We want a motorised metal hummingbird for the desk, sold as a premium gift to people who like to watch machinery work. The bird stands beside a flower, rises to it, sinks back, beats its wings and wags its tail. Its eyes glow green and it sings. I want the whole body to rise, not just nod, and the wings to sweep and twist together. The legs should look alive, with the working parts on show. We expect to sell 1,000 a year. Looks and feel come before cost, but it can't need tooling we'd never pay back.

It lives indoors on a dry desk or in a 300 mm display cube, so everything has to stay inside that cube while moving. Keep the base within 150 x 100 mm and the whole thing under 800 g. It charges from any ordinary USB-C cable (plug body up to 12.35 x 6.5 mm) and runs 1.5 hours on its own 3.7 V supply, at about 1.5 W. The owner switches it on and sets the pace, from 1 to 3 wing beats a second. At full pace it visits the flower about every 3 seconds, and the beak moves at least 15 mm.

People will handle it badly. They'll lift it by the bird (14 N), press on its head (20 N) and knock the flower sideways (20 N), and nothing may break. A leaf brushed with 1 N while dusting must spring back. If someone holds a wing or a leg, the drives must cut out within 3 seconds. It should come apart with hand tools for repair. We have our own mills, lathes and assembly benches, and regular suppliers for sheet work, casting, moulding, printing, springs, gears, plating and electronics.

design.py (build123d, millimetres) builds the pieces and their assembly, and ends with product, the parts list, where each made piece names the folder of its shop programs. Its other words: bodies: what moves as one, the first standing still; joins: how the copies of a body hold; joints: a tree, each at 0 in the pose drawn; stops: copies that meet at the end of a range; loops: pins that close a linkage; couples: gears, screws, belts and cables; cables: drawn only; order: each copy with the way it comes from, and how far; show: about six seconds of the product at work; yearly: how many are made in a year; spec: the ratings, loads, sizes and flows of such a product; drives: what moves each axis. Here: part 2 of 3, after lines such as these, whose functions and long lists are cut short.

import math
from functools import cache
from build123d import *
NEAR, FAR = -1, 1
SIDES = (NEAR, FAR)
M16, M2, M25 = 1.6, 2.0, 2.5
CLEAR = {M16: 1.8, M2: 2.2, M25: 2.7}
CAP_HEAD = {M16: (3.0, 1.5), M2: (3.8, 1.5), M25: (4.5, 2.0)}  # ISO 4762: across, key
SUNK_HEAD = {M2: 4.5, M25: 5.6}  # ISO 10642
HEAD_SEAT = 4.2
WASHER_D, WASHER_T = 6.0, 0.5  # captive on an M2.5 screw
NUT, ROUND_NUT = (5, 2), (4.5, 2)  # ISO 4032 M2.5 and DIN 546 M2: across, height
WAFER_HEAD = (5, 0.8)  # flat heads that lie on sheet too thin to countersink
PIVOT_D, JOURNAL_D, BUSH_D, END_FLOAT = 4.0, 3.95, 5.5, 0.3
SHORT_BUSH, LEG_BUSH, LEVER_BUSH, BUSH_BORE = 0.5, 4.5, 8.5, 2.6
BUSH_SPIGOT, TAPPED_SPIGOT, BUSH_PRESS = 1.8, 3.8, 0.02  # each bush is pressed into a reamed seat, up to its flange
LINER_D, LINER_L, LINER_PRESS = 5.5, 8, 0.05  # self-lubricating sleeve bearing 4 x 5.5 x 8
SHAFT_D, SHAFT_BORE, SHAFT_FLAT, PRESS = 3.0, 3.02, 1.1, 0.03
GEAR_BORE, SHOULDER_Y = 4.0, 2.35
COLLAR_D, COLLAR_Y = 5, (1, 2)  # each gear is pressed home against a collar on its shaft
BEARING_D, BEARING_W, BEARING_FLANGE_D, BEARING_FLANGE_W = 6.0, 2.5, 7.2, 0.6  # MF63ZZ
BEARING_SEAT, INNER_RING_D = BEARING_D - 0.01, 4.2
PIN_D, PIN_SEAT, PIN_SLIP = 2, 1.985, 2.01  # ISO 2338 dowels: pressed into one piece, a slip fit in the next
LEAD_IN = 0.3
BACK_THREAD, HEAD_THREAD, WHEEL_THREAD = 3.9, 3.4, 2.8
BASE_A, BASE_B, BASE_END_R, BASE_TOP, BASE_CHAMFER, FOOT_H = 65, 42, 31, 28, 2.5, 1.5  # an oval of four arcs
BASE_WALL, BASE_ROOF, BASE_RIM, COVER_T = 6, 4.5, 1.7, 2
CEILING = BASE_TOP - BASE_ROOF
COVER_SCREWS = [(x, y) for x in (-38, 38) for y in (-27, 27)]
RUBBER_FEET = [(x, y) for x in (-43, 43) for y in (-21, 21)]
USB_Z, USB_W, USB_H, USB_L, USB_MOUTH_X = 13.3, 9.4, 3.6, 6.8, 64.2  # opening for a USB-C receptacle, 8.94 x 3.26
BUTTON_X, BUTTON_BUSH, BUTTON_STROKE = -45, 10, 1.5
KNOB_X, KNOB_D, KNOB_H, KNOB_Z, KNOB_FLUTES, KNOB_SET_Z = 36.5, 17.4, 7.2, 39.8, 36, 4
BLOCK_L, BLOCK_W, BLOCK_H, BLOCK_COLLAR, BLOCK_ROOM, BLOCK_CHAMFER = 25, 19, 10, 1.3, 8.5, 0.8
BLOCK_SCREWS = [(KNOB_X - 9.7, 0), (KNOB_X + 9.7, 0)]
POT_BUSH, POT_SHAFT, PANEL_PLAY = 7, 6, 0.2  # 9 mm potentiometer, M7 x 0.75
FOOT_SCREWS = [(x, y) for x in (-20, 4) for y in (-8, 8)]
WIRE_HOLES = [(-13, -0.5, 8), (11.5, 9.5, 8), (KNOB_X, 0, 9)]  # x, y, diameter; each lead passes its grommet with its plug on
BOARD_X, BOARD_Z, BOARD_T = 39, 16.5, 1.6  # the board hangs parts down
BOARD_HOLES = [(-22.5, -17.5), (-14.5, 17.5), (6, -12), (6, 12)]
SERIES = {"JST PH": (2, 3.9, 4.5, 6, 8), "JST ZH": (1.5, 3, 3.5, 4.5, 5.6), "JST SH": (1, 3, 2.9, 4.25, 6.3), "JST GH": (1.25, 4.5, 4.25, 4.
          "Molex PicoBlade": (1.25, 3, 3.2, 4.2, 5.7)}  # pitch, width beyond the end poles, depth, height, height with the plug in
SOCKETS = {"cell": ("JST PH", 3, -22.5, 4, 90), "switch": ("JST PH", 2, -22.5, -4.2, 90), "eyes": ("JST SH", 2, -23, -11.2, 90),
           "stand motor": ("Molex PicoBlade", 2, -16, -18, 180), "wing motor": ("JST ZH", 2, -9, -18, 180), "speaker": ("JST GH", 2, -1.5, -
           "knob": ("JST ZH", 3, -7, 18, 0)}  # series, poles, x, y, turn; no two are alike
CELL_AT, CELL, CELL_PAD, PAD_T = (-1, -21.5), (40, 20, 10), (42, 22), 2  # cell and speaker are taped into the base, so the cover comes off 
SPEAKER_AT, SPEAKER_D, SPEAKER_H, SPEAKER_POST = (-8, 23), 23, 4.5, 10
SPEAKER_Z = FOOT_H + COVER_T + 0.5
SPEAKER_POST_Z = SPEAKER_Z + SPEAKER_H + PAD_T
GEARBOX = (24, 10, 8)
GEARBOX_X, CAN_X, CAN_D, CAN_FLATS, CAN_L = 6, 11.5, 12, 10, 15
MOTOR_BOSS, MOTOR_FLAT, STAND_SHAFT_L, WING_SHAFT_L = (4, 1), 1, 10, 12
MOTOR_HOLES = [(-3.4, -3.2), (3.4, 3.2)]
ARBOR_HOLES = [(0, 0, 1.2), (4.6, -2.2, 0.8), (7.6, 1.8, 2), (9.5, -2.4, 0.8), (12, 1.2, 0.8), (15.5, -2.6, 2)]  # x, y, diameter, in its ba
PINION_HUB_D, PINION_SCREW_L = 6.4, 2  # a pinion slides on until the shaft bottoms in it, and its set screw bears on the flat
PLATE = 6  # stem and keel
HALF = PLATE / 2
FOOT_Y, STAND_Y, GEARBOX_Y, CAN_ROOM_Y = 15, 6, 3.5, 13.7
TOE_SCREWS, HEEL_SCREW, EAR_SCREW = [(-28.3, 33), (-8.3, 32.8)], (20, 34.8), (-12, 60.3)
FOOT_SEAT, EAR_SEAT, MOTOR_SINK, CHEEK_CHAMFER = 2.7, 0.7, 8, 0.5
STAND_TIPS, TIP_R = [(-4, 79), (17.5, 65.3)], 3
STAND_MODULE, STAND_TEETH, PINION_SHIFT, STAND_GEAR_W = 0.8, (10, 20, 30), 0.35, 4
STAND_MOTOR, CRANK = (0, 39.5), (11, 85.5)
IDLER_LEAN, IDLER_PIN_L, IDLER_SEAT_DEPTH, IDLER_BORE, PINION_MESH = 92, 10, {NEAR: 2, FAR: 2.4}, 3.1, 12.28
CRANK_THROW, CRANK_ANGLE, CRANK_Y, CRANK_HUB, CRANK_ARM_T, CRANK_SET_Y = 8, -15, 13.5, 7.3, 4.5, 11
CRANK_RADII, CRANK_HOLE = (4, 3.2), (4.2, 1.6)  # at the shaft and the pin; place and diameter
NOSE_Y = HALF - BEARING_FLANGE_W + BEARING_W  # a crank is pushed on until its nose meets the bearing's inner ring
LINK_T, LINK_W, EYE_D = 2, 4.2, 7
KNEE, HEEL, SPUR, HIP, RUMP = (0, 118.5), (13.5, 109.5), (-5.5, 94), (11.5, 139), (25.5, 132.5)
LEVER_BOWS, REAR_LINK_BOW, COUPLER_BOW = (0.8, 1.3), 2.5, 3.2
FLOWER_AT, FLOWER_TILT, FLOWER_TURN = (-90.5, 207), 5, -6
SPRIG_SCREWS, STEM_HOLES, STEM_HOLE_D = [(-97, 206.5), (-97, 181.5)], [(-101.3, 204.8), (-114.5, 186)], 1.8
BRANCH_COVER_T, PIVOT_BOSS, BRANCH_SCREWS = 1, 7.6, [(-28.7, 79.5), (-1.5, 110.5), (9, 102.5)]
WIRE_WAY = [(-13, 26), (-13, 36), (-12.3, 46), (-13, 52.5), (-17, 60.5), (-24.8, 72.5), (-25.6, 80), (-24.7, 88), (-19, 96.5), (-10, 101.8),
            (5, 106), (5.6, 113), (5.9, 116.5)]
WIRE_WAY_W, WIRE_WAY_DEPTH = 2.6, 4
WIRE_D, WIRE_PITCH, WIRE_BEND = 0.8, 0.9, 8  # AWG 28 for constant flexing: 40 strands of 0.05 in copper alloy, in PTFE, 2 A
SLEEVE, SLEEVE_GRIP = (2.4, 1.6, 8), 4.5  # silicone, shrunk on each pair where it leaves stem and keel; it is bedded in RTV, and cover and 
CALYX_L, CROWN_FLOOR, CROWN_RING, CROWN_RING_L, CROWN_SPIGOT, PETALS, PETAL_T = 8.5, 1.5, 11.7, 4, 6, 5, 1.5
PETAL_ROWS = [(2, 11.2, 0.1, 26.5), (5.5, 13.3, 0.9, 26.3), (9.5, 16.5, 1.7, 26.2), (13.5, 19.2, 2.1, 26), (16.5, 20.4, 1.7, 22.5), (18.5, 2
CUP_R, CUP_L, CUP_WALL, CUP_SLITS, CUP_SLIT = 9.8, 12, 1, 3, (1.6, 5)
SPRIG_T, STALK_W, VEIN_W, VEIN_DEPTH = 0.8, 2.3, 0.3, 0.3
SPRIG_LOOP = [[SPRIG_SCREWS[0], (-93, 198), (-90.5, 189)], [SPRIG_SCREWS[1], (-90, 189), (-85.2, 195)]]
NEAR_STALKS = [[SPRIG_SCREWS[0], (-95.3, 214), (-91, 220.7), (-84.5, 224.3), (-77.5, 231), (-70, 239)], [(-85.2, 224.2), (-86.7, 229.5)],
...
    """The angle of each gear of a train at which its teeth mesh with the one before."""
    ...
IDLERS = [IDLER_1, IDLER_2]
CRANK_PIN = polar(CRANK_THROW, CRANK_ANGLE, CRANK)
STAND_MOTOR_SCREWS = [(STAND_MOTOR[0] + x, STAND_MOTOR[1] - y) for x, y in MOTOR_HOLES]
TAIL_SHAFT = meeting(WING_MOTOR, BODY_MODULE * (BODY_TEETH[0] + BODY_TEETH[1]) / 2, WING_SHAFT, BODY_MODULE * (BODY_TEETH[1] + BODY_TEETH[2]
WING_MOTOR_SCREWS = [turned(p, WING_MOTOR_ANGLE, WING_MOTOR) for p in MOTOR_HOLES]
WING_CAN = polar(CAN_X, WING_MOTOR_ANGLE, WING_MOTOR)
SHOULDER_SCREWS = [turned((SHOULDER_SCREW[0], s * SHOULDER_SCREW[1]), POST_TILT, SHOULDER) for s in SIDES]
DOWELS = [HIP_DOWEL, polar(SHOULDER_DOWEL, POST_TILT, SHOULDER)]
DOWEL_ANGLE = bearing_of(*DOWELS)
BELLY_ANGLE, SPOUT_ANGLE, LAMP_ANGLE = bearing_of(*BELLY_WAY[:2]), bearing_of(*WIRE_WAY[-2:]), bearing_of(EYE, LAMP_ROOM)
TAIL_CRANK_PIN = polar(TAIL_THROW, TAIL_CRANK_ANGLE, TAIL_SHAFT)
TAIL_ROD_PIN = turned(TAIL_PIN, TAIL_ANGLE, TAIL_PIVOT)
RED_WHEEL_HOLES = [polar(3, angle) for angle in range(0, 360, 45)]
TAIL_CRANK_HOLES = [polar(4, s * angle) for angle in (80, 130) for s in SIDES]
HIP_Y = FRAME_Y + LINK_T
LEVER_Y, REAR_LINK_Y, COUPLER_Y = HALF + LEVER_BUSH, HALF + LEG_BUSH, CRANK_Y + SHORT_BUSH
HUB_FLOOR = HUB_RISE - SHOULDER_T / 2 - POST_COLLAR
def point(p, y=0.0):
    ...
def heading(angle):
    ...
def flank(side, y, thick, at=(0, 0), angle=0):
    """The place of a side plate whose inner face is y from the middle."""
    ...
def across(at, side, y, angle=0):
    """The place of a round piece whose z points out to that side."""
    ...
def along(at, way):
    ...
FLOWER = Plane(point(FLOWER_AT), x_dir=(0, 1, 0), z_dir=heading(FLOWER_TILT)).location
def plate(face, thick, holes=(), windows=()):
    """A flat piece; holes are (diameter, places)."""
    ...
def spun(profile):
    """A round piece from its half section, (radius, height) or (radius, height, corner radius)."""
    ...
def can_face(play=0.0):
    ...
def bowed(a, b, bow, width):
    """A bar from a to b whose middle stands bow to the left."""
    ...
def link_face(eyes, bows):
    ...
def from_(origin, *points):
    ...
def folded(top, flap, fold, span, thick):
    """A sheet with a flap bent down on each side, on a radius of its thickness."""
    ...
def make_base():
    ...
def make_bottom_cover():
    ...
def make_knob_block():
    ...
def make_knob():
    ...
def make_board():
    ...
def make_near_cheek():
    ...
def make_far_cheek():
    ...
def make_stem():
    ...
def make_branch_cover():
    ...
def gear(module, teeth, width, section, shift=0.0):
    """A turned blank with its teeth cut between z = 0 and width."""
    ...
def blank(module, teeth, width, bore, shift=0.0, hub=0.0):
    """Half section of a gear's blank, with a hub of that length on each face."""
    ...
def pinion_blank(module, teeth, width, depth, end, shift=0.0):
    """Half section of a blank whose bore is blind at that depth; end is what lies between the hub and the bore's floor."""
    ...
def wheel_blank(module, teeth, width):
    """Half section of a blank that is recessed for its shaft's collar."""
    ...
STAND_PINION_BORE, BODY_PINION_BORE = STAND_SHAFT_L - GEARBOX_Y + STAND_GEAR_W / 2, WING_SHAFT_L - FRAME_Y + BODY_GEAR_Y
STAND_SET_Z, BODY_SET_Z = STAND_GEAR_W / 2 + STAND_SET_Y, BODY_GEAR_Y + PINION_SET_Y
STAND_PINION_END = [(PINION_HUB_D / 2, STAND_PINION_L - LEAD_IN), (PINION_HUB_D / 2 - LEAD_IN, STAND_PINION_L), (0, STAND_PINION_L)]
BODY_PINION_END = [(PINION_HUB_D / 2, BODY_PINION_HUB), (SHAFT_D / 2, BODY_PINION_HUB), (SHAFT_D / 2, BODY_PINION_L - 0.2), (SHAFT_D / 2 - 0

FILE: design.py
GEARS = {  # module, teeth, width, blank, shift
    "stand pinion": (STAND_MODULE, STAND_TEETH[0], STAND_GEAR_W, pinion_blank(STAND_MODULE, STAND_TEETH[0], STAND_GEAR_W, STAND_PINION_BORE, STAND_PINION_END, PINION_SHIFT), PINION_SHIFT),
    "idler": (STAND_MODULE, STAND_TEETH[1], STAND_GEAR_W, blank(STAND_MODULE, STAND_TEETH[1], STAND_GEAR_W, IDLER_BORE, hub=HALF - STAND_GEAR_W / 2 - 0.1), 0),
    "stand wheel": (STAND_MODULE, STAND_TEETH[2], STAND_GEAR_W, wheel_blank(STAND_MODULE, STAND_TEETH[2], STAND_GEAR_W), 0),
    "body pinion": (BODY_MODULE, BODY_TEETH[0], BODY_GEAR_W, pinion_blank(BODY_MODULE, BODY_TEETH[0], BODY_GEAR_W, BODY_PINION_BORE, BODY_PINION_END), 0),
    "tail gear": (BODY_MODULE, BODY_TEETH[1], BODY_GEAR_W, blank(BODY_MODULE, BODY_TEETH[1], BODY_GEAR_W, GEAR_BORE), 0),
    "wing gear": (BODY_MODULE, BODY_TEETH[2], BODY_GEAR_W, blank(BODY_MODULE, BODY_TEETH[2], BODY_GEAR_W, GEAR_BORE), 0)}


def pinion(name, set_z):
    with BuildPart() as part:
        add(gear(*GEARS[name]))
        add(drilled((0, 0, set_z), (0, 1, 0), M2, PINION_HUB_D), mode=Mode.SUBTRACT)
    return part.part


def make_stand_pinion():
    return pinion("stand pinion", STAND_SET_Z)


@cache
def make_idler():
    return gear(*GEARS["idler"])


def make_stand_wheel():
    return gear(*GEARS["stand wheel"])


def make_body_pinion():
    return pinion("body pinion", BODY_SET_Z)


def make_tail_gear():
    return gear(*GEARS["tail gear"])


def make_wing_gear():
    return gear(*GEARS["wing gear"])


def shaft_section(back, front):
    """Two journals, and between them a collar and a seat for the gear; z = 0 is the middle plane."""
    r, seat, (face, rear) = SHAFT_D / 2, (GEAR_BORE + PRESS) / 2, COLLAR_Y
    return [(0, -back), (r - LEAD_IN, -back), (r, LEAD_IN - back), (r, -SHOULDER_Y), (seat - 0.15, -SHOULDER_Y), (seat - 0.15, -rear), (COLLAR_D / 2, -rear), (COLLAR_D / 2, -face),
            (seat, -face), (seat, SHOULDER_Y - LEAD_IN), (seat - 0.15, SHOULDER_Y), (r, SHOULDER_Y), (r, front - LEAD_IN), (r - LEAD_IN, front), (0, front)]


SHAFTS = {"crankshaft": (CRANK_Y - 0.2, CRANK_Y - 0.2, (9, -9)), "wing shaft": (CRANK_GAP_Y + WING_CRANK_T - 0.2, CRANK_GAP_Y + WING_CRANK_T - 0.2, (5.5, -5.5)),
          "tail shaft": (CRANK_GAP_Y + WHEEL_RECESS, CRANK_GAP_Y + TAIL_BORE_DEPTH, (5.5,))}  # both ends, and where the flats begin


def shaft(back, front, flats):
    with BuildPart() as part:
        add(spun(shaft_section(back, front)))
        for z in flats:
            with Locations((-SHAFT_FLAT, 0, z)):
                Box(1, SHAFT_D, front, align=(Align.MAX, Align.CENTER, Align.MIN if z > 0 else Align.MAX), mode=Mode.SUBTRACT)
    return part.part


def make_crankshaft():
    return shaft(*SHAFTS["crankshaft"])


def make_wing_shaft():
    return shaft(*SHAFTS["wing shaft"])


def make_tail_shaft():
    with BuildPart() as part:
        add(shaft(*SHAFTS["tail shaft"]))
        add(tapped((0, 0, -CRANK_GAP_Y - WHEEL_RECESS), (0, 0, 1), M2, WHEEL_THREAD), mode=Mode.SUBTRACT)
    return part.part


@cache
def make_stand_crank():
    hub_r, pin_r = CRANK_RADII
    lean = math.degrees(math.acos((hub_r - pin_r) / CRANK_THROW))
    with BuildPart() as crank:
        with BuildSketch():
            Circle(hub_r)
            with Locations((CRANK_THROW, 0)):
                Circle(pin_r)
            Polygon(polar(hub_r, -lean), polar(pin_r, -lean, (CRANK_THROW, 0)), polar(pin_r, lean, (CRANK_THROW, 0)), polar(hub_r, lean), align=None)
        extrude(amount=-CRANK_ARM_T)
        Cylinder(hub_r - 0.8, CRANK_HUB, align=(Align.CENTER, Align.CENTER, Align.MAX))
        Cylinder(INNER_RING_D / 2, CRANK_Y - NOSE_Y, align=(Align.CENTER, Align.CENTER, Align.MAX))
        Hole(SHAFT_BORE / 2)
        with Locations((CRANK_THROW, 0)):
            CounterBoreHole(M25 / 2, PIVOT_D / 2, LINK_T)
        with Locations((CRANK_HOLE[0], 0)):
            Hole(CRANK_HOLE[1] / 2)
        add(drilled((0, 0, CRANK_SET_Y - CRANK_Y), (-1, 0, 0), M2, hub_r), mode=Mode.SUBTRACT)
    return crank.part


@cache
def make_lever():
    spur, knee, hip = from_(KNEE, SPUR, KNEE, HIP)
    return plate(link_face([spur, knee, hip], LEVER_BOWS), LINK_T, [(PIVOT_D, [spur, knee, hip])])


@cache
def make_rear_link():
    eyes = [(0, 0), (math.dist(HEEL, RUMP), 0)]
    return plate(link_face(eyes, [REAR_LINK_BOW]), LINK_T, [(PIVOT_D, eyes)])


@cache
def make_coupler():
    eyes = [(0, 0), (math.dist(CRANK_PIN, SPUR), 0)]
    return plate(link_face(eyes, [COUPLER_BOW]), LINK_T, [(PIVOT_D, eyes)])


def journal_section(bore, d, body, journal):
    r, end = JOURNAL_D / 2, body + journal + END_FLOAT
    return [(d / 2, 0), (d / 2, body), (r, body), (r, end - 0.2), (r - 0.2, end), (bore / 2, end)]


# A tapped bush takes its own screw, and that of the plain bush that faces it through the stem or the keel
BUSHES = {"Short bush": (SHORT_BUSH, BUSH_BORE, BUSH_SPIGOT), "Leg bush": (LEG_BUSH, BUSH_BORE, BUSH_SPIGOT), "Lever bush": (LEVER_BUSH, BUSH_BORE, BUSH_SPIGOT),
          "Tail bush": (SHORT_BUSH, M25, TAPPED_SPIGOT), "Heel bush": (LEG_BUSH, M25, TAPPED_SPIGOT), "Knee bush": (LEVER_BUSH, M25, TAPPED_SPIGOT)}  # body, bore, spigot
POST_SECTION = [(BUSH_BORE / 2, 0), *journal_section(BUSH_BORE, 5, POST_COLLAR, SHOULDER_T)]


def bush_section(name):
    body, bore, spigot = BUSHES[name]
    seat = (PIVOT_D + BUSH_PRESS) / 2
    return [(bore / 2, -spigot), (seat - LEAD_IN, -spigot), (seat, LEAD_IN - spigot), (seat, 0), *journal_section(bore, BUSH_D, body, LINK_T)]


@cache
def make_short_bush():
    return spun(bush_section("Short bush"))


@cache
def make_leg_bush():
    return spun(bush_section("Leg bush"))


@cache
def make_lever_bush():
    return spun(bush_section("Lever bush"))


@cache
def make_tail_bush():
    return spun(bush_section("Tail bush"))


@cache
def make_heel_bush():
    return spun(bush_section("Heel bush"))


@cache
def make_knee_bush():
    return spun(bush_section("Knee bush"))


# ---- Flower
CALYX_SECTION = [(CLEAR[M2] / 2, 0), (4, 0), (7.7, 2.1, 6), (8.8, 4.3), (9.7, 4.5, 0.4), (9.9, 5.7), (10.7, 5.9, 0.6), (11, CALYX_L - 0.4), (10.6, CALYX_L), (CROWN_SPIGOT / 2 - 0.03, CALYX_L),
                 (CROWN_SPIGOT / 2 - 0.03, CALYX_L + CROWN_FLOOR - 0.2), (CLEAR[M2] / 2, CALYX_L + CROWN_FLOOR - 0.2)]
CUP_SECTION = [(CLEAR[M2] / 2, 0), (5, 0), (8.7, 4, 7), (CUP_R, CUP_L), (CUP_R - CUP_WALL, CUP_L), (7.7, 4.4, 6), (4.5, CUP_WALL), (CLEAR[M2] / 2, CUP_WALL)]


def make_calyx():
    return spun(CALYX_SECTION)


def petal_section(height, radius, curl, half):
    arc = lambda r: [(*polar(r - curl, -half), height), (r, 0, height), (*polar(r - curl, half), height)]
    outer, inner = arc(radius), arc(radius - PETAL_T)
    return Face(Wire([Edge.make_three_point_arc(*outer), Edge.make_line(outer[2], inner[2]), Edge.make_three_point_arc(*inner[::-1]), Edge.make_line(inner[0], outer[0])]))


def make_petal_crown():
    with BuildPart() as petal:
        loft([petal_section(*row) for row in PETAL_ROWS])
    with BuildPart() as crown:
        add(spun([(CROWN_SPIGOT / 2, 0), (CROWN_RING, 0, 0.6), (CROWN_RING, CROWN_RING_L), (9.3, CROWN_RING_L), (9.3, CROWN_FLOOR), (CROWN_SPIGOT / 2, CROWN_FLOOR)]))
        with PolarLocations(0, PETALS):
            add(petal.part)
    return crown.part


def make_inner_cup():
    with BuildPart() as cup:
        add(spun(CUP_SECTION))
        with BuildSketch(Plane.XY.offset(CUP_L)):
            with PolarLocations(CUP_R, CUP_SLITS):
                Rectangle(6, CUP_SLIT[0])
        extrude(amount=-CUP_SLIT[1], mode=Mode.SUBTRACT)
    return cup.part


def on_leaf(leaf, along_it, aside):
    foot, tip, width = leaf
    return turned((along_it * math.dist(foot, tip), aside * width), bearing_of(foot, tip), foot)


def leaf_face(leaf):
    half = [(0.06, 0.33), (0.4, 0.58), (0.76, 0.33), (0.92, 0.09)]
    return rounded([(*on_leaf(leaf, -0.02, 0), 2), *[on_leaf(leaf, a, b) for a, b in half], (*on_leaf(leaf, 1.05, 0), 0.6), *[on_leaf(leaf, a, -b) for a, b in half[::-1]]])


def leaf_veins(leaf):
    """The midrib, and five veins to each side of it."""
    ribs = [(0.1, 0.33), (0.24, 0.4), (0.38, 0.37), (0.52, 0.28), (0.66, 0.17)]
    return [(on_leaf(leaf, 0.04, 0), on_leaf(leaf, 0.88, 0))] + [(on_leaf(leaf, a, 0.05 * s), on_leaf(leaf, a + 0.42 * b, b * s)) for a, b in ribs for s in SIDES]


def sprig(stalks, leaves, veined):
    with BuildPart() as part:
        with BuildSketch():
            with Locations(*SPRIG_SCREWS):
                Circle(3.3)
            for stalk in SPRIG_LOOP + stalks:
                add(band(stalk, STALK_W))
            for leaf in leaves:
                add(leaf_face(leaf))
            with Locations(*SPRIG_SCREWS):
                Circle(CLEAR[M2] / 2, mode=Mode.SUBTRACT)
        extrude(amount=SPRIG_T)
        with BuildSketch(Plane.XY.offset(SPRIG_T)):
            for a, b in [vein for leaf in veined for vein in leaf_veins(leaf)]:
                with Locations(Pos(*a) * Rot(0, 0, bearing_of(a, b))):
                    Rectangle(math.dist(a, b), VEIN_W, align=(Align.MIN, Align.CENTER))
        extrude(amount=-VEIN_DEPTH, mode=Mode.SUBTRACT)
    return part.part


def make_near_sprig():
    return sprig(NEAR_STALKS, NEAR_LEAVES, NEAR_VEINED)


def make_far_sprig():
    return sprig(FAR_STALKS, FAR_LEAVES, FAR_LEAVES)

# ---- Body
@cache
def make_keel():
    back = [(*BACK_AT, 3), (*polar(BACK_L, BACK_ANGLE, BACK_AT), 1), (36.6, 147.8), (33.7, 144.3), (32.2, 137)]
    with BuildPart() as keel:
        with BuildSketch():
            add(rounded(CROWN_LINE + back + BREAST))
            add(rounded(CREST_OUTLINE, 0.05), mode=Mode.SUBTRACT)
            for at, r in ((WING_SHAFT, 4), (TAIL_SHAFT, 4), (WING_MOTOR, 7), (THROAT_AT, THROAT_R), (EYE, LAMP_D / 2), (LAMP_ROOM, LAMP_ROOM_D / 2)):
                with Locations(at):
                    Circle(r, mode=Mode.SUBTRACT)
            with Locations(Pos(*WING_CAN) * Rot(0, 0, WING_MOTOR_ANGLE)):
                RectangleRounded(CAN_D + 0.8, CAN_FLATS + 0.8, 3.1, mode=Mode.SUBTRACT)
            for at in (TAIL_SHAFT, WING_CAN):
                add(band([at, WING_MOTOR], 7), mode=Mode.SUBTRACT)
            add(band([EYE, LAMP_ROOM], LAMP_SLOT), mode=Mode.SUBTRACT)
            for d, places in ((M2, FRAME_SCREWS + HIP_SCREWS), (M25, [HIP, RUMP]), (PIVOT_D, [TAIL_PIVOT]), (PIN_SEAT, DOWELS), (CLEAR[M2], SHOULDER_SCREWS + HEAD_SCREWS),
                              (CLEAR[M16], THROAT_SCREWS)):
                with Locations(*places):
                    Circle(d / 2, mode=Mode.SUBTRACT)
        extrude(amount=HALF, both=True)
        with BuildSketch(Plane.XZ.offset(-190)):  # the beak thins toward its tip
            for s in SIDES:
                add(rounded([*[(x, s * half, 0) for x, half in BEAK_ROWS], (BEAK_ROWS[-1][0], s * PLATE, 0), (BEAK_ROWS[0][0], s * PLATE, 0)]))
        extrude(amount=-25, mode=Mode.SUBTRACT)
        with BuildSketch(Plane.XY.offset(-GEAR_ROOM_Y)):  # room for the gears
            for at, teeth in zip((TAIL_SHAFT, WING_SHAFT), BODY_TEETH[1:]):
                with Locations(at):
                    Circle(BODY_MODULE * (teeth / 2 + 1) + 0.6)
            Polygon(WING_SHAFT, TAIL_SHAFT, (16, 146), WING_CAN, WING_MOTOR, align=None)
        extrude(amount=PLATE, mode=Mode.SUBTRACT)
        for side, way in ((NEAR, MOTOR_WAY), (FAR, EYE_WAY)):
            with BuildSketch(Plane.XY.offset(-side * HALF)):
                add(band(way, WAY_W))
            extrude(amount=side * WAY_DEPTH, mode=Mode.SUBTRACT)
            with BuildSketch(Plane.XY.offset(-side * HALF)):
                add(band(BELLY_WAY[::2], WAY_W))
            extrude(amount=side * SLEEVE_SEAT, mode=Mode.SUBTRACT)
        for s in BACK_SCREWS:
            add(tapped((*polar(s, BACK_ANGLE, BACK_AT), 0), polar(1, BACK_ANGLE - 90), M25, BACK_THREAD), mode=Mode.SUBTRACT)
    return keel.part


def facet_face(outline, height):
    """A smooth crown line, closed by straight edges."""
    curve, corners = ([(*p, height) for p in row] for row in outline)
    ring = [curve[-1], *corners, curve[0]]
    return Face(Wire([Edge.make_spline([Vector(p) for p in curve]), *[Edge.make_line(a, b) for a, b in zip(ring, ring[1:])]]))


def head_half():
    with BuildPart() as head:
        for base, face, thick in ((HEAD_BASE, HEAD_FACE, HEAD_T), (NECK_BASE, NECK_FACE, NECK_T)):
            loft([facet_face(base, 0), facet_face(base, HEAD_RIM), facet_face(face, thick)], ruled=True)
        with BuildSketch(Plane.XY.offset(HEAD_T)):
            add(rounded([(EYE[0] - 7.5, EYE[1] - 1.3, 1.1), (EYE[0] - 1.3, EYE[1] + 3.6, 3.5), (EYE[0] + 3.7, EYE[1] + 3.3, 3.4), (EYE[0] + 3.7, EYE[1] - 4.3, 3.6), (EYE[0] - 2.5, EYE[1] - 3.9, 5)]))
        extrude(amount=-EYE_RECESS, mode=Mode.SUBTRACT)
        add(drilled((*EYE, 0), (0, 0, 1), LAMP_HOLE, HEAD_T), mode=Mode.SUBTRACT)
        add(drilled((*EYE, 0), (0, 0, 1), *LAMP_SEAT), mode=Mode.SUBTRACT)
    return head.part


def make_left_head():
    with BuildPart() as head:
        add(head_half())
        for at in HEAD_SCREWS:
            add(tapped((*at, 0), (0, 0, 1), M2, HEAD_THREAD), mode=Mode.SUBTRACT)
    return head.part


def make_right_head():
    with BuildPart() as head:
        add(head_half())
        with Locations(*[(*at, HEAD_T) for at in HEAD_SCREWS]):
            CounterBoreHole(CLEAR[M2] / 2, HEAD_SEAT / 2, HEAD_SEAT_DEPTH)
        mirror(about=Plane.XY, mode=Mode.REPLACE)
    return head.part


def make_crest():
    return plate(rounded(CREST_OUTLINE), PLATE - 0.1)


def make_left_throat():
    return plate(rounded(THROAT_OUTLINE), THROAT_T, [(TRIM_HOLE, THROAT_HOLES), (M16, THROAT_SCREWS)])


def make_right_throat():
    return plate(rounded(THROAT_OUTLINE), THROAT_T, [(TRIM_HOLE, THROAT_HOLES), (CLEAR[M16], THROAT_SCREWS)])


def frame(*motor_holes):
    can = Pos(*WING_CAN) * Rot(0, 0, WING_MOTOR_ANGLE) * can_face(0.3)
    with BuildSketch() as slot:  # under the hip plate
        with Locations(HIP_DOWEL):
            SlotOverall(*DOWEL_SLOT, rotation=DOWEL_ANGLE)
    holes = [(BEARING_SEAT, [WING_SHAFT, TAIL_SHAFT]), (PIN_SLIP, DOWELS[1:]), (CLEAR[M25], [HIP, RUMP]), (CLEAR[M2], FRAME_SCREWS + HIP_SCREWS + SHOULDER_SCREWS), *motor_holes]
    return plate(rounded(FRAME_OUTLINE), FRAME_T, holes, [can, slot.sketch, *map(rounded, FRAME_WINDOWS)])


MOTOR_PILOT = MOTOR_BOSS[0] + 0.02


def make_frame():
    return frame((PINION_HUB_D + 0.6, [WING_MOTOR]))


def make_motor_frame():
    return frame((MOTOR_PILOT, [WING_MOTOR]), (M2, WING_MOTOR_SCREWS))


@cache
def make_hip_plate():
    return plate(rounded(HIP_OUTLINE), LINK_T, [(PIVOT_D, [HIP, RUMP]), (PIN_SLIP, [HIP_DOWEL]), (CLEAR[M2], HIP_SCREWS)])


RED_WHEEL_SECTION = [(SHAFT_BORE / 2, 0), (RED_WHEEL_D / 2, 0), (RED_WHEEL_D / 2, RED_WHEEL_T - LEAD_IN), (RED_WHEEL_D / 2 - LEAD_IN, RED_WHEEL_T), (CLEAR[M2] / 2, RED_WHEEL_T),
                     (CLEAR[M2] / 2, WHEEL_RECESS), (SHAFT_BORE / 2, WHEEL_RECESS)]


@cache
def make_red_wheel():
    with BuildPart() as wheel:
        add(spun(RED_WHEEL_SECTION))
        with Locations(*RED_WHEEL_HOLES):
            Hole(TRIM_HOLE / 2)
    return wheel.part


def back_plate_faces():
    return (plate(rounded(symmetric(BACK_TOP)), BACK_T, [(CLEAR[M25], [(s, 0) for s in BACK_SCREWS])], slots(BACK_SLOTS, True)),
            plate(rounded(BACK_FLAP), BACK_T, windows=slots(BACK_FLAP_SLOTS)), BACK_FOLD, BACK_FLAP_SPAN, BACK_T)


def make_back_plate():
    return folded(*back_plate_faces())


# ---- Wings
@cache
def make_shoulder_block():
    """x toward the back, y out from the middle plane, z along the post."""
    outer = FRAME_Y + SHOULDER_FOOT
    with BuildPart() as block:
        with BuildSketch():
            add(rounded([(-10.7, FRAME_Y, 0.4), (-1.7, FRAME_Y, 0.4), (-1.7, outer + 2, 3), (2.5, POST_Y - 2, 0), (-2.5, POST_Y, 0), (-4.6, outer + 6, 3), (-4.6, outer, 1.6), (-10.7, outer, 0.6)]))
            with Locations((0, POST_Y)):
                Circle(BARREL_D / 2)
                Circle(LINER_D / 2, mode=Mode.SUBTRACT)
        extrude(amount=SHOULDER_T / 2, both=True)
        add(drilled((SHOULDER_DOWEL, FRAME_Y, 0), (0, 1, 0), PIN_SLIP, DOWEL_DEPTH), mode=Mode.SUBTRACT)
        for s, d in ((1, M2), (-1, CLEAR[M2])):
            add(drilled((SHOULDER_SCREW[0], FRAME_Y, s * SHOULDER_SCREW[1]), (0, 1, 0), d, SHOULDER_FOOT), mode=Mode.SUBTRACT)
    return block.part


@cache
def make_wing_post():
    return spun(POST_SECTION)


@cache
def make_hub():
    """x along the spar; the post meets its slanted floor squarely."""
    post = Vector(*polar(1, 90 - SPAR_RISE))
    with BuildPart() as hub:
        with BuildSketch(Plane.YZ.offset(HUB_SPAN[0])):
            add(rounded([(-9, -HUB_W / 2, 0), (4, -HUB_W / 2, 3), (4, HUB_W / 2, 3), (-9, HUB_W / 2, 0)]))
            Circle(LINER_D / 2, mode=Mode.SUBTRACT)
        extrude(amount=HUB_SPAN[1] - HUB_SPAN[0])
        split(bisect_by=Plane(post * -HUB_FLOOR, z_dir=post))
        add(drilled((0, 0, 0), -post, M25, HUB_FLOOR), mode=Mode.SUBTRACT)
    return hub.part


SPAR_SECTION = [(0, -FORK_END), (FORK_D / 2 - 0.6, -FORK_END), (FORK_D / 2, 0.6 - FORK_END), (FORK_D / 2, HUB_SPAN[0] - 0.05), (JOURNAL_D / 2, HUB_SPAN[0] - 0.05),
                (JOURNAL_D / 2, SPAR_END - LEAD_IN), (JOURNAL_D / 2 - LEAD_IN, SPAR_END), (0, SPAR_END)]


def spar(side):
    with BuildPart() as part:
        add(spun(SPAR_SECTION))
        with BuildSketch(Plane.XZ):
            with Locations((0, -FORK_END)):
                SlotOverall(2 * FORK_DEPTH, FORK_SLOT, rotation=90)
        extrude(amount=FORK_D, both=True, mode=Mode.SUBTRACT)
        add(drilled((-FORK_D, 0, -FORK_ARM), (1, 0, 0), PIN_SEAT, 2 * FORK_D), mode=Mode.SUBTRACT)
        add(drilled((*polar(-FORK_D, -side * FORK_TURN), SPAR_SCREW), polar(1, -side * FORK_TURN), M2, 2 * FORK_D), mode=Mode.SUBTRACT)
    return part.part


def make_left_spar():
    return spar(NEAR)


def make_right_spar():
    return spar(FAR)


ROD_SECTION = [(0, -2.3), (1.2, -2.3), (ROD_EYE_D / 2, -1.3), (ROD_EYE_D / 2, 1.5), (1.5, 2.6), (1.5, ROD_NECK), (M2 / 2, ROD_NECK), (M2 / 2, ROD_END - 0.25), (M2 / 2 - 0.25, ROD_END), (0, ROD_END)]


@cache
def make_rod_eye():
    with BuildPart() as eye:
        add(spun(ROD_SECTION))
        for s in SIDES:
            with Locations((s * (ROD_EYE_T / 2 + 1), 0, 0)):
                Box(2, ROD_EYE_D + 1, 2 * ROD_FLAT, mode=Mode.SUBTRACT)
        add(drilled((-ROD_EYE_T, 0, 0), (1, 0, 0), ROD_EYE_BORE, 2 * ROD_EYE_T), mode=Mode.SUBTRACT)
    return eye.part


@cache
def make_left_wing_crank():
    with BuildPart() as crank:
        add(plate(rounded(WING_CRANK_OUTLINE), WING_CRANK_T, [(SHAFT_BORE, [(0, 0)]), (M2, [polar(WING_THROW, WING_CRANK_ANGLE)]), (SHAFT_D - PRESS, [BALANCE_PIN])]))
        with BuildSketch():
            Circle(INNER_RING_D / 2)
            Circle(SHAFT_BORE / 2, mode=Mode.SUBTRACT)
        extrude(amount=NOSE_Y - CRANK_GAP_Y)
        add(drilled((0, 0, WING_CRANK_T / 2), (-1, 0, 0), M2, 8), mode=Mode.SUBTRACT)
    return crank.part


def make_right_wing_crank():
    with BuildPart() as crank:
        mirror(make_left_wing_crank(), Plane.XY)
    return crank.part


def make_left_wing_root():
    back, front = ROOT_FACES
    with BuildPart() as root:
        with BuildSketch(Plane.XY.offset(back)):
            add(rounded(ROOT_OUTLINE))
            with Locations(*WING_SCREWS):
                Circle(CLEAR[M2] / 2, mode=Mode.SUBTRACT)
        extrude(amount=front - back)
        with BuildSketch():
            add(rounded(ROOT_BOSS))
        extrude(amount=front, both=True)
        add(drilled((0, 0, 0), (1, 0, 0), PIVOT_D, SPAR_SEAT), mode=Mode.SUBTRACT)
        add(drilled((SPAR_SCREW, 0, 0), (0, 0, 1), CLEAR[M2], front), mode=Mode.SUBTRACT)
    return root.part


def make_right_wing_root():
    with BuildPart() as root:
        mirror(make_left_wing_root(), Plane.XY)
    return root.part


def feather(upper, lower):
    """The middle line of the ribs round one feather."""
    (foot, tip), (next_foot, next_tip) = upper, lower
    bulge = turned((0.42 * math.dist(tip, next_tip), 1.9), bearing_of(tip, next_tip), tip)
    return [(*foot, 0.95), (*tip, 1.1), bulge, (*next_tip, 3), (*next_foot, 0.95)]


@cache
def make_wing_blade():
    feathers = [feather(a, b) for a, b in zip(VEINS, VEINS[1:])]
    feathers[0] = [(*VEINS[0][0], 0.95), (86, 7.9), (*VEINS[0][1], 0.9), (*polar(-3, -5, VEINS[1][1]), 8), (*VEINS[1][0], 0.95)]
    with BuildSketch() as face:
        add(rounded(BLADE_ARM + [(*polar(2.5, bearing_of(foot, tip), foot), 0) for foot, tip in VEINS[1:]]))
        for corners in feathers:
            add(rounded(corners, RIB_W / 2))
    windows = [rounded(corners, -RIB_W / 2) for corners in feathers] + slots(COVERT_WINDOWS)
    return plate(face.sketch, BLADE_T, [(CLEAR[M2], WING_SCREWS)], windows)


@cache
def make_wing_covert():
    return plate(rounded(COVERT_OUTLINE), BLADE_T, [(CLEAR[M2], [*WING_SCREWS, (SPAR_SCREW, 0)])], slots(COVERT_SLOTS) + [band(line, 0.6) for line in COVERT_LINES])


# ---- Tail
def make_tail_crank():
    top = CRANK_Y - CRANK_GAP_Y
    with BuildPart() as crank:
        with BuildSketch():
            Circle(TAIL_CRANK_D / 2)
            with Locations(*TAIL_CRANK_HOLES):
                Circle(TRIM_HOLE / 2, mode=Mode.SUBTRACT)
        extrude(amount=TAIL_CRANK_T)
        with Locations((TAIL_THROW, 0)):
            Cylinder(BUSH_D / 2, top, align=(Align.CENTER, Align.CENTER, Align.MIN))
        add(drilled((0, 0, 0), (0, 0, 1), SHAFT_BORE, TAIL_BORE_DEPTH), mode=Mode.SUBTRACT)
        add(drilled((TAIL_THROW, 0, top), (0, 0, -1), PIVOT_D, top - TAIL_CRANK_T), mode=Mode.SUBTRACT)
        add(drilled((0, 0, BODY_SET_Y - CRANK_GAP_Y), (-1, 0, 0), M2, TAIL_CRANK_D), mode=Mode.SUBTRACT)
    return crank.part


def make_tail_rod():
    length = math.dist(TAIL_CRANK_PIN, TAIL_ROD_PIN)
    eyes = [(0, 0), (length, 0)]
    with BuildSketch() as face:
        add(bowed((0, 0.9), (length, 0), TAIL_ROD_BOW + 1, 1.6))
        add(bowed((0, -1.9), (length, -0.9), TAIL_ROD_BOW - 1.2, 1.6))
        with Locations(*eyes):
            Circle(EYE_D / 2)
    return plate(face.sketch, LINK_T, [(PIVOT_D, eyes)])


@cache
def make_tail_side():
    return plate(rounded(TAIL_SIDE), LINK_T, [(PIVOT_D, [(0, 0), TAIL_PIN]), (CLEAR[M2], [(CORE_SCREW, TAIL_TOP - CORE_T / 2)])], [rounded(TAIL_WINDOW), *slots([TAIL_SLOT])])


def make_tail_core():
    with BuildPart() as core:
        with BuildSketch():
            with Locations((sum(CORE_SPAN) / 2, 0)):
                RectangleRounded(CORE_SPAN[1] - CORE_SPAN[0], 2 * TAIL_Y, 0.8)
            with Locations(*[(s, 0) for s in TAIL_SCREWS]):
                Circle(M25 / 2, mode=Mode.SUBTRACT)
        extrude(amount=-CORE_T)
        add(drilled((CORE_SCREW, -TAIL_Y, -CORE_T / 2), (0, 1, 0), M2, 2 * TAIL_Y), mode=Mode.SUBTRACT)
    return core.part


def make_tail_tip():
    return plate(rounded(symmetric(TAIL_TIP)), SHEET_T, [(CLEAR[M25], [(s, 0) for s in TAIL_SCREWS])], slots(TAIL_TIP_SLOTS, True))


def tail_cover_faces():
    return (plate(rounded(symmetric(TAIL_COVER_TOP)), SHEET_T, [(CLEAR[M25], [(s, 0) for s in TAIL_SCREWS])], slots(TAIL_COVER_SLOTS, True)),
            plate(rounded(TAIL_FLAP), SHEET_T, windows=slots(TAIL_FLAP_SLOTS)), TAIL_FOLD, TAIL_FLAP_SPAN, SHEET_T)


def make_tail_cover():
    return folded(*tail_cover_faces())


# ---- Bought parts
def socketed(section, key, top, depth):
    with BuildPart() as screw:
        add(spun(section))
        with BuildSketch(Plane.XY.offset(top)):
            RegularPolygon(key / 2, 6, major_radius=False)
        extrude(amount=-depth, mode=Mode.SUBTRACT)
    return screw.part


def shank(d, length):
    return [(0, -length), (d * 0.38, -length), (d / 2, 0.12 * d - length)]


@cache
def cap_screw(d, length):
    head, key = CAP_HEAD[d]
    return socketed([*shank(d, length), (d / 2, 0), (head / 2, 0), (head / 2, 0.9 * d), (head / 2 - 0.08 * d, d), (0, d)], key, d, 0.55 * d)


@cache
def sunk_screw(d, length):
    return socketed([*shank(d, length), (d / 2, (d - SUNK_HEAD[d]) / 2), (SUNK_HEAD[d] / 2, 0), (0, 0)], 0.62 * d, 0, 0.44 * d)


@cache
def wafer_screw(length):
    d, height = WAFER_HEAD
    return socketed([*shank(M25, length), (M25 / 2, 0), (d / 2, 0), (d / 2, height - 0.2), (d / 2 - 0.2, height), (0, height)], 1.3, height, 1.2)


@cache
def set_screw(length):
    return socketed([*shank(M2, length), (M2 / 2, 0), (0, 0)], 0.9, 0, min(1.2, 0.4 * length))


@cache
def ring(outer, bore, length):
    return spun([(bore / 2, 0), (outer / 2, 0), (outer / 2, length), (bore / 2, length)])


@cache
def nut(d, flats, height):
    with BuildPart() as part:
        with BuildSketch():
            RegularPolygon(flats / 2, 6, major_radius=False)
            Circle(d / 2, mode=Mode.SUBTRACT)
        extrude(amount=height)
    return part.part


@cache
def make_round_nut():
    d, height = ROUND_NUT
    with BuildPart() as part:
        add(spun([(M2 / 2, 0), (d / 2, 0), (d / 2, height, 0.6), (M2 / 2, height)]))
        with Locations((0, 0, height)):
            Box(d, 1, 2 * 0.9, mode=Mode.SUBTRACT)
    return part.part


@cache
def dowel(d, length):
    return spun([(0, 0), (0.4 * d, 0), (d / 2, 0.1 * d), (d / 2, length - 0.1 * d), (0.4 * d, length), (0, length)])


@cache
def make_bearing_outer():
    return spun([(2.2, 0), (BEARING_FLANGE_D / 2, 0), (BEARING_FLANGE_D / 2, BEARING_FLANGE_W), (BEARING_D / 2, BEARING_FLANGE_W), (BEARING_D / 2, BEARING_W), (2.2, BEARING_W)])


def gearbox(hole):
    """The output shaft stands at the origin, along +z like the can."""
    with BuildPart() as box:
        with BuildSketch():
            with Locations((GEARBOX_X, 0)):
                RectangleRounded(GEARBOX[0], GEARBOX[1], 1.5)
            with Locations(*MOTOR_HOLES):
                Circle(hole / 2, mode=Mode.SUBTRACT)
        extrude(amount=-GEARBOX[2])
        add(drilled((0, 0, 0), (0, 0, 1), *MOTOR_BOSS))
        add(drilled((0, 0, -6), (0, 0, 1), SHAFT_D + 0.06, 8), mode=Mode.SUBTRACT)
        for x, y, d in ARBOR_HOLES:
            add(drilled((x, y, -GEARBOX[2]), (0, 0, 1), d, 0.8), mode=Mode.SUBTRACT)
    return box.part


def make_can():
    with BuildPart() as can:
        extrude(Pos(CAN_X, 0) * can_face(), CAN_L)
        with Locations((CAN_X, 0, CAN_L)):
            Cylinder(2.4, 0.8, align=(Align.CENTER, Align.CENTER, Align.MIN))
            with GridLocations(8.6, 1, 2, 1):
                Box(0.4, 1.5, 1.5, align=(Align.CENTER, Align.CENTER, Align.MIN))
    return can.part


def make_stand_motor():
    with BuildPart() as motor:
        add(gearbox(M2))
        add(make_can())
    return motor.part


def motor_shaft(length):
    with BuildPart() as part:
        add(spun([(0, -5.95), (SHAFT_D / 2, -5.95), (SHAFT_D / 2, length - LEAD_IN), (SHAFT_D / 2 - LEAD_IN, length), (0, length)]))
        with Locations((0, MOTOR_FLAT, MOTOR_BOSS[1] + 0.5)):
            Box(SHAFT_D, 1, length, align=(Align.CENTER, Align.MIN, Align.MIN), mode=Mode.SUBTRACT)
    return part.part


BALL_FOOT, BALL_TOP = BALL_Y - CRANK_GAP_Y - WING_CRANK_T, 2.9


@cache
def make_link_ball():
    with BuildPart() as ball:
        Sphere(BALL_D / 2)
        add(spun([(0, -BALL_FOOT), (1.9, -BALL_FOOT), (1.9, 0.6 - BALL_FOOT), (1.55, 1 - BALL_FOOT), (1.55, BALL_TOP), (0, BALL_TOP)]))
        Hole(M2 / 2 + 0.05)
    return ball.part


@cache
def make_link_socket():
    """The ball's centre is the origin, its axis x, and the rod comes from -z."""
    with BuildPart() as socket:
        Cylinder(4, 2.4, rotation=(0, 90, 0))
        add(spun([(0, -LINK_L), (2, -LINK_L), (2, -6.5), (1.15, -4.2), (1.15, -3), (0, -3)]))
        Sphere(BALL_D / 2 + 0.03, rotation=(0, 90, 0), mode=Mode.SUBTRACT)
        add(drilled((0, 0, -LINK_L), (0, 0, 1), M2, 5.5), mode=Mode.SUBTRACT)
    return socket.part


@cache
def make_lamp():
    with BuildPart() as lamp:
        add(spun([(0, 0), (LAMP_FLANGE / 2, 0), (LAMP_FLANGE / 2, 1), (LAMP_D / 2, 1), (LAMP_D / 2, 5.3, 1.2), (0.9, 6.2, 2), (0, 6.2)]))
        with GridLocations(LAMP_LEGS, 1, 2, 1):
            Box(0.5, 0.5, LAMP_Y, align=(Align.CENTER, Align.CENTER, Align.MAX))
    return lamp.part


def make_button_body():
    with BuildPart() as body:
        add(spun([(0, -14), (4.7, -14), (4.7, -8), (BUTTON_BUSH / 2, -8), (BUTTON_BUSH / 2, 0), (6.4, 0), (6.4, 2.2), (6, 2.6), (4.3, 2.6), (4.3, -BUTTON_STROKE - 2), (0, -BUTTON_STROKE - 2)]))
        with Locations((0, 0, -14)):
            with GridLocations(1, 5, 1, 2):
                Box(2, 0.4, 3, align=(Align.CENTER, Align.CENTER, Align.MAX))
    return body.part


def make_button_cap():
    return spun([(0, -2), (4.25, -2), (4.25, 9.5, 0.7), (0, 9.5)])


def make_pot_body():
    with BuildPart() as body:
        Box(9.5, 11, 6.5, align=(Align.CENTER, Align.CENTER, Align.MAX))
        Cylinder(POT_BUSH / 2, 5, align=(Align.CENTER, Align.CENTER, Align.MIN))
        add(drilled((0, 0, -3), (0, 0, 1), POT_SHAFT + 0.06, 8), mode=Mode.SUBTRACT)
        with Locations((0, 0, -6.5)):
            with GridLocations(1, 2.5, 1, 3):
                Box(0.4, 0.9, 1.5, align=(Align.CENTER, Align.CENTER, Align.MAX))
    return body.part


def make_pot_shaft():
    with BuildPart() as part:
        add(spun([(0, -2.95), (POT_SHAFT / 2, -2.95), (POT_SHAFT / 2, 9), (POT_SHAFT / 2 - LEAD_IN, 9.3), (0, 9.3)]))
        with Locations((0, 1.5, 5.5)):
            Box(POT_SHAFT, 2, 5, align=(Align.CENTER, Align.MIN, Align.MIN), mode=Mode.SUBTRACT)
    return part.part


def make_usb_socket():
    """USB-C receptacle; the origin lies on the board under its mouth."""
    with BuildPart() as socket:
        with BuildSketch(Plane.YZ):
            with Locations((0, 1.63)):
                SlotOverall(8.94, 3.26)
        extrude(amount=-USB_L)
        with BuildSketch(Plane.YZ):
            with Locations((0, 1.63)):
                SlotOverall(8.34, 2.56)
                Rectangle(6.7, 0.7, mode=Mode.SUBTRACT)
        extrude(amount=-6.2, mode=Mode.SUBTRACT)
    return socket.part

def connector(name):
    """A socket with its keyed plug in it."""
    series, poles, *_ = SOCKETS[name]
    pitch, ends, depth, height, mated = SERIES[series]
    with BuildPart() as part:
        Box(pitch * (poles - 1) + ends, depth, height, align=(Align.CENTER, Align.CENTER, Align.MIN))
        Box(pitch * (poles - 1) + ends - 0.3, 0.75 * depth, mated, align=(Align.CENTER, Align.CENTER, Align.MIN))
    return part.part


def make_cell():
    with BuildPart() as cell:
        Box(*CELL, align=(Align.CENTER, Align.CENTER, Align.MIN))
        fillet(cell.edges().filter_by(Axis.X), 1.5)
    return cell.part


def make_speaker():
    return spun([(0, -1), (SPEAKER_D / 2 - 2, -1), (SPEAKER_D / 2 - 2, 0), (SPEAKER_D / 2, 0), (SPEAKER_D / 2, -2.4), (6, -2.8), (6, -SPEAKER_H), (0, -SPEAKER_H)])


@cache
def make_grommet(hole):
    bore, sleeve, flange = hole / 2 - 0.7, hole / 2 + 0.05, hole / 2 + 1
    return spun([(bore, -1), (flange, -1), (flange, 0), (sleeve, 0), (sleeve, BASE_ROOF), (bore, BASE_ROOF)])


@cache
def make_sleeve():
    """Shrunk flat on two wires that run along z."""
    width, thick, length = SLEEVE
    with BuildPart() as sleeve:
        with BuildSketch():
            SlotOverall(width, thick)
            SlotCenterToCenter(WIRE_PITCH, WIRE_D + 0.05, mode=Mode.SUBTRACT)
        extrude(amount=length)
    return sleeve.part


# ---- Pivots: a flanged bush and a screw with a captive washer at each; in sheet, a nut behind locks the screw
# The screw draws its washer against the end of the bush, whose journal is END_FLOAT longer than the link, and so holds the flange square on its seat.
PIVOTS = [  # name, place, face that carries the bush, moving body that carries it, bush and screw length on the near side and on the far one
    ("knee", KNEE, HALF, "base", ("Lever bush", 20), ("Knee bush", 6)), ("heel", HEEL, HALF, "base", ("Leg bush", 14), ("Heel bush", 6)),
    ("hip", HIP, HIP_Y, "bird", *[("Leg bush", 14)] * 2), ("rump", RUMP, HIP_Y, "bird", *[("Short bush", 10)] * 2),
    ("spur", SPUR, LEVER_Y + LINK_T, "{} lever", *[("Short bush", 8)] * 2), ("crank pin", CRANK_PIN, CRANK_Y, "crank", *[("Short bush", 8)] * 2),
    ("tail pivot", TAIL_PIVOT, HALF, "bird", ("Short bush", 8), ("Tail bush", 4)), ("tail crank pin", TAIL_CRANK_PIN, CRANK_Y, "tail crank", ("Tail bush", 6)),
    ("tail pin", TAIL_ROD_PIN, TAIL_Y + LINK_T, "tail", ("Lever bush", 16))]
PIVOT_ROWS = [dict(name=name, at=at, side=side, y=y, bush=bush, screw=screw, on=on) for name, at, y, on, *ends in PIVOTS for side, (bush, screw) in zip(SIDES, ends)]
LOCKED = [p for p in PIVOT_ROWS if p["name"] in ("spur", "tail pin")]


def bushes(name):
    return [across(p["at"], p["side"], p["y"]) for p in PIVOT_ROWS if p["bush"] == name]


def over_pivot(p, lift=0.0):
    return across(p["at"], p["side"], p["y"] + BUSHES[p["bush"]][0] + LINK_T + END_FLOAT + lift)


def pivot_screws(length):
    return [over_pivot(p, WASHER_T) * cap_screw(M25, length) for p in PIVOT_ROWS if p["screw"] == length]


def on_board(name):
    *_, x, y, turn = SOCKETS[name]
    return BOARD * Pos(x, y, BOARD_T) * Rot(0, 0, turn)


def on_lead(mouth, into, y):
    """The place of a sleeve that is gripped inside a mouth and stands out of it."""
    return Plane(point(polar(SLEEVE_GRIP, into, mouth), y), x_dir=heading(into + 90), z_dir=-heading(into)).location


def both(places, y):
    """Near side first, then far."""
    return [across(at, side, y) for side in SIDES for at in places]


def set_screw_at(at, side, y, angle, length):
    return along(point(at, side * y) - heading(angle) * (SHAFT_FLAT + length), -heading(angle))


UP, DOWN = (0, 0, 1), (0, 0, -1)
STAND_PHASES = phases([STAND_MOTOR, *IDLERS, CRANK], [STAND_TEETH[k] for k in (0, 1, 1, 2)])
BODY_PHASES = phases([WING_MOTOR, TAIL_SHAFT, WING_SHAFT], BODY_TEETH)
MOTORS = [across(STAND_MOTOR, FAR, -GEARBOX_Y), across(WING_MOTOR, NEAR, -FRAME_Y, WING_MOTOR_ANGLE)]
PINIONS = [across(STAND_MOTOR, FAR, -STAND_GEAR_W / 2), across(WING_MOTOR, NEAR, -BODY_GEAR_Y)]
WHEELS = [across(WING_MOTOR, NEAR, PINION_END_Y - WHEEL_RECESS), across(TAIL_SHAFT, FAR, CRANK_GAP_Y)]
LANES = {side: WIRE_WAY_DEPTH / 2 + BRANCH_COVER_T / 2 - HALF + side * (WIRE_WAY_DEPTH - BRANCH_COVER_T) / 4 for side in SIDES}  # y of each pair in the stem
SLEEVE_Y = HALF - SLEEVE_SEAT / 2
BEARINGS = both([CRANK, WING_SHAFT, TAIL_SHAFT], HALF - BEARING_FLANGE_W)
BOARD = Pos(BOARD_X, 0, BOARD_Z) * Rot(180, 0, 0)
POT = Pos(KNOB_X, 0, BASE_TOP + BLOCK_ROOM)
SPAR_FACE = ROOT_FACES[1] + BLADE_T

if __name__ == "__main__":
    assembly = Compound(children=[
        Location() * make_base(),  # Base-1
        Pos(0, 0, FOOT_H) * make_bottom_cover(),  # Bottom cover-1
        *[along((*at, FOOT_H), DOWN) * sunk_screw(M25, 6) for at in COVER_SCREWS],  # Cover screw
        *[Pos(*at, FOOT_H) * spun([(0, -FOOT_H), (3.35, -FOOT_H), (4, 0), (0, 0)]) for at in RUBBER_FEET],  # Rubber foot
        Pos(*CELL_AT, CEILING - PAD_T) * plate(Rectangle(*CELL_PAD), PAD_T),  # Cell pad-1
        Pos(*CELL_AT, CEILING - PAD_T - CELL[2]) * make_cell(),  # Cell-1
        Pos(*SPEAKER_AT, SPEAKER_POST_Z - PAD_T) * plate(Circle(SPEAKER_POST / 2), PAD_T),  # Speaker pad-1
        along((*SPEAKER_AT, SPEAKER_Z), DOWN) * make_speaker(),  # Speaker-1
        *[Pos(x, y, CEILING) * make_grommet(d) for x, y, d in WIRE_HOLES[:2]],  # Small grommet
        Pos(KNOB_X, 0, CEILING) * make_grommet(WIRE_HOLES[2][2]),  # Large grommet-1
        BOARD * make_board(),  # Board-1
        BOARD * Pos(USB_MOUTH_X - BOARD_X, 0, BOARD_T) * make_usb_socket(),  # USB socket-1
        on_board("cell") * connector("cell"),  # Cell connector-1
        on_board("switch") * connector("switch"),  # Switch connector-1
        on_board("stand motor") * connector("stand motor"),  # Stand motor connector-1
        on_board("wing motor") * connector("wing motor"),  # Wing motor connector-1
        on_board("eyes") * connector("eyes"),  # Eyes connector-1
        on_board("speaker") * connector("speaker"),  # Speaker connector-1
        on_board("knob") * connector("knob"),  # Knob connector-1
        *[BOARD * Pos(*at, BOARD_T) * cap_screw(M2, 5) for at in BOARD_HOLES],  # Board screw
        Pos(BUTTON_X, 0, BASE_TOP) * make_button_body(),  # Button body-1
        Pos(BUTTON_X, 0, BASE_TOP) * make_button_cap(),  # Button cap-1
        Pos(BUTTON_X, 0, CEILING - 2) * nut(BUTTON_BUSH, 12, 2),  # Button nut-1
        Pos(KNOB_X, 0, BASE_TOP) * make_knob_block(),  # Knob block-1
        POT * make_pot_body(),  # Potentiometer-1
        POT * make_pot_shaft(),  # Potentiometer shaft-1
        Pos(KNOB_X, 0, BASE_TOP + BLOCK_H + BLOCK_COLLAR) * nut(POT_BUSH, 10, 2),  # Potentiometer nut-1
        Pos(KNOB_X, 0, KNOB_Z) * make_knob(),  # Knob-1
        along((KNOB_X, 1.5 + 6, KNOB_Z + KNOB_SET_Z), (0, 1, 0)) * set_screw(6),  # Knob set screw-1
        *[along((*at, CEILING), DOWN) * cap_screw(M2, 8) for at in FOOT_SCREWS + BLOCK_SCREWS],  # Base screw
        flank(NEAR, 0, 0) * make_near_cheek(),  # Near cheek-1
        flank(NEAR, 0, 0) * make_far_cheek(),  # Far cheek-1
        flank(NEAR, -HALF, 0) * make_stem(),  # Stem-1
        flank(NEAR, HALF - BRANCH_COVER_T, 0) * make_branch_cover(),  # Branch cover-1
        *[across(at, NEAR, HALF) * cap_screw(M2, 5) for at in BRANCH_SCREWS],  # Branch screw
        *[on_lead(WIRE_WAY[-2], SPOUT_ANGLE + 180, LANES[side]) * make_sleeve() for side in SIDES],  # Stem sleeve
        *[on_lead(BELLY_WAY[1], BELLY_ANGLE, side * SLEEVE_Y) * make_sleeve() for side in SIDES],  # Keel sleeve
        *[place * cap_screw(M2, 12) for place in both(TOE_SCREWS, FOOT_Y - FOOT_SEAT)],  # Toe screw
        across(HEEL_SCREW, NEAR, FOOT_Y - FOOT_SEAT) * cap_screw(M2, 16),  # Heel screw-1
        *[place * cap_screw(M2, 5) for place in both([EAR_SCREW], STAND_Y - EAR_SEAT)],  # Ear screw
        *[across(at, NEAR, STAND_Y) * sunk_screw(M2, 12) for at in STAND_TIPS],  # Stand screw
        MOTORS[0] * make_stand_motor(),  # Stand motor-1
        PINIONS[0] * Pos(0, 0, STAND_PINION_BORE - STAND_SHAFT_L) * motor_shaft(STAND_SHAFT_L),  # Stand motor shaft-1
        *[across(at, NEAR, FOOT_Y - (MOTOR_SINK - SUNK_HEAD[M2]) / 2) * sunk_screw(M2, 5) for at in STAND_MOTOR_SCREWS],  # Stand motor screw
        PINIONS[0] * make_stand_pinion(),  # Stand pinion-1
        *[place * along((0, MOTOR_FLAT + PINION_SCREW_L, z), (0, 1, 0)) * set_screw(PINION_SCREW_L) for place, z in zip(PINIONS, (STAND_SET_Z, BODY_SET_Z))],  # Pinion set screw
        *[across(at, NEAR, -STAND_GEAR_W / 2, phase) * make_idler() for at, phase in zip(IDLERS, STAND_PHASES[1:])],  # Idler
        *[across(at, NEAR, -IDLER_PIN_L / 2) * dowel(SHAFT_D, IDLER_PIN_L) for at in IDLERS],  # Idler pin
        across(CRANK, NEAR, -STAND_GEAR_W / 2, STAND_PHASES[3]) * make_stand_wheel(),  # Stand wheel-1
        across(CRANK, NEAR, 0, CRANK_ANGLE) * make_crankshaft(),  # Crankshaft-1
        *[place * make_bearing_outer() for place in BEARINGS],  # Bearing outer ring
        *[place * ring(INNER_RING_D, SHAFT_D, BEARING_W) for place in BEARINGS],  # Bearing inner ring
        *[across(CRANK, side, CRANK_Y, CRANK_ANGLE) * make_stand_crank() for side in SIDES],  # Stand crank
        *[set_screw_at(CRANK, side, CRANK_SET_Y, CRANK_ANGLE, 3) * set_screw(3) for side in SIDES],  # Crank set screw
        *[flank(side, COUPLER_Y, LINK_T, CRANK_PIN, bearing_of(CRANK_PIN, SPUR)) * make_coupler() for side in SIDES],  # Coupler
        *[flank(side, LEVER_Y, LINK_T, KNEE) * make_lever() for side in SIDES],  # Lever
        *[flank(side, REAR_LINK_Y, LINK_T, HEEL, bearing_of(HEEL, RUMP)) * make_rear_link() for side in SIDES],  # Rear link
        *[place * make_short_bush() for place in bushes("Short bush")],  # Short bush
        *[place * make_leg_bush() for place in bushes("Leg bush")],  # Leg bush
        *[place * make_lever_bush() for place in bushes("Lever bush")],  # Lever bush
        *[place * make_tail_bush() for place in bushes("Tail bush")],  # Tail bush
        *[place * make_heel_bush() for place in bushes("Heel bush")],  # Heel bush
        *[place * make_knee_bush() for place in bushes("Knee bush")],  # Knee bush
        *[over_pivot(p) * ring(WASHER_D, CLEAR[M25], WASHER_T) for p in PIVOT_ROWS],  # Pivot washer
        *pivot_screws(4),  # Pivot screw 4
        *pivot_screws(6),  # Pivot screw 6
        *pivot_screws(8),  # Pivot screw 8
        *pivot_screws(10),  # Pivot screw 10
        *pivot_screws(14),  # Pivot screw 14
        *pivot_screws(16),  # Pivot screw 16
        *pivot_screws(20),  # Pivot screw 20
        *[across(p["at"], p["side"], p["y"] - LINK_T - NUT[1]) * nut(M25, *NUT) for p in LOCKED],  # Pivot nut
        FLOWER * make_calyx(),  # Calyx-1
        FLOWER * Pos(0, 0, CALYX_L) * Rot(0, 0, FLOWER_TURN) * make_petal_crown(),  # Petal crown-1
        FLOWER * Pos(0, 0, CALYX_L + CROWN_FLOOR) * Rot(0, 0, 60) * make_inner_cup(),  # Inner cup-1
        FLOWER * Pos(0, 0, CALYX_L + CROWN_FLOOR + CUP_WALL) * cap_screw(M2, 14),  # Flower screw-1
        flank(NEAR, HALF, SPRIG_T) * make_near_sprig(),  # Near sprig-1
        flank(FAR, HALF, SPRIG_T) * make_far_sprig(),  # Far sprig-1
        *[place * cap_screw(M2, 3) for place in both(SPRIG_SCREWS, HALF + SPRIG_T)],  # Sprig screw
        flank(NEAR, 0, 0) * make_keel(),  # Keel-1
        flank(NEAR, HALF, 0) * make_left_head(),  # Left head-1
        flank(FAR, HALF, 0) * make_right_head(),  # Right head-1
        flank(NEAR, 0.05 - HALF, 0) * make_crest(),  # Crest-1
        *[across(EYE, side, LAMP_Y, LAMP_ANGLE) * make_lamp() for side in SIDES],  # Eye lamp
        *[across(at, FAR, HALF + HEAD_T - HEAD_SEAT_DEPTH) * cap_screw(M2, 12) for at in HEAD_SCREWS],  # Head screw
        flank(NEAR, HALF, THROAT_T) * make_left_throat(),  # Left throat-1
        flank(FAR, HALF, THROAT_T) * make_right_throat(),  # Right throat-1
        *[across(at, FAR, HALF + THROAT_T) * cap_screw(M16, 10) for at in THROAT_SCREWS],  # Throat screw
        *[across(at, NEAR, -DOWEL_L / 2) * dowel(PIN_D, DOWEL_L) for at in DOWELS],  # Frame dowel
        flank(NEAR, HALF, FRAME_T) * make_frame(),  # Frame-1
        flank(FAR, HALF, FRAME_T) * make_motor_frame(),  # Motor frame-1
        *[place * cap_screw(M2, 4) for place in both(FRAME_SCREWS, FRAME_Y)],  # Frame screw
        *[flank(side, FRAME_Y, LINK_T) * make_hip_plate() for side in SIDES],  # Hip plate
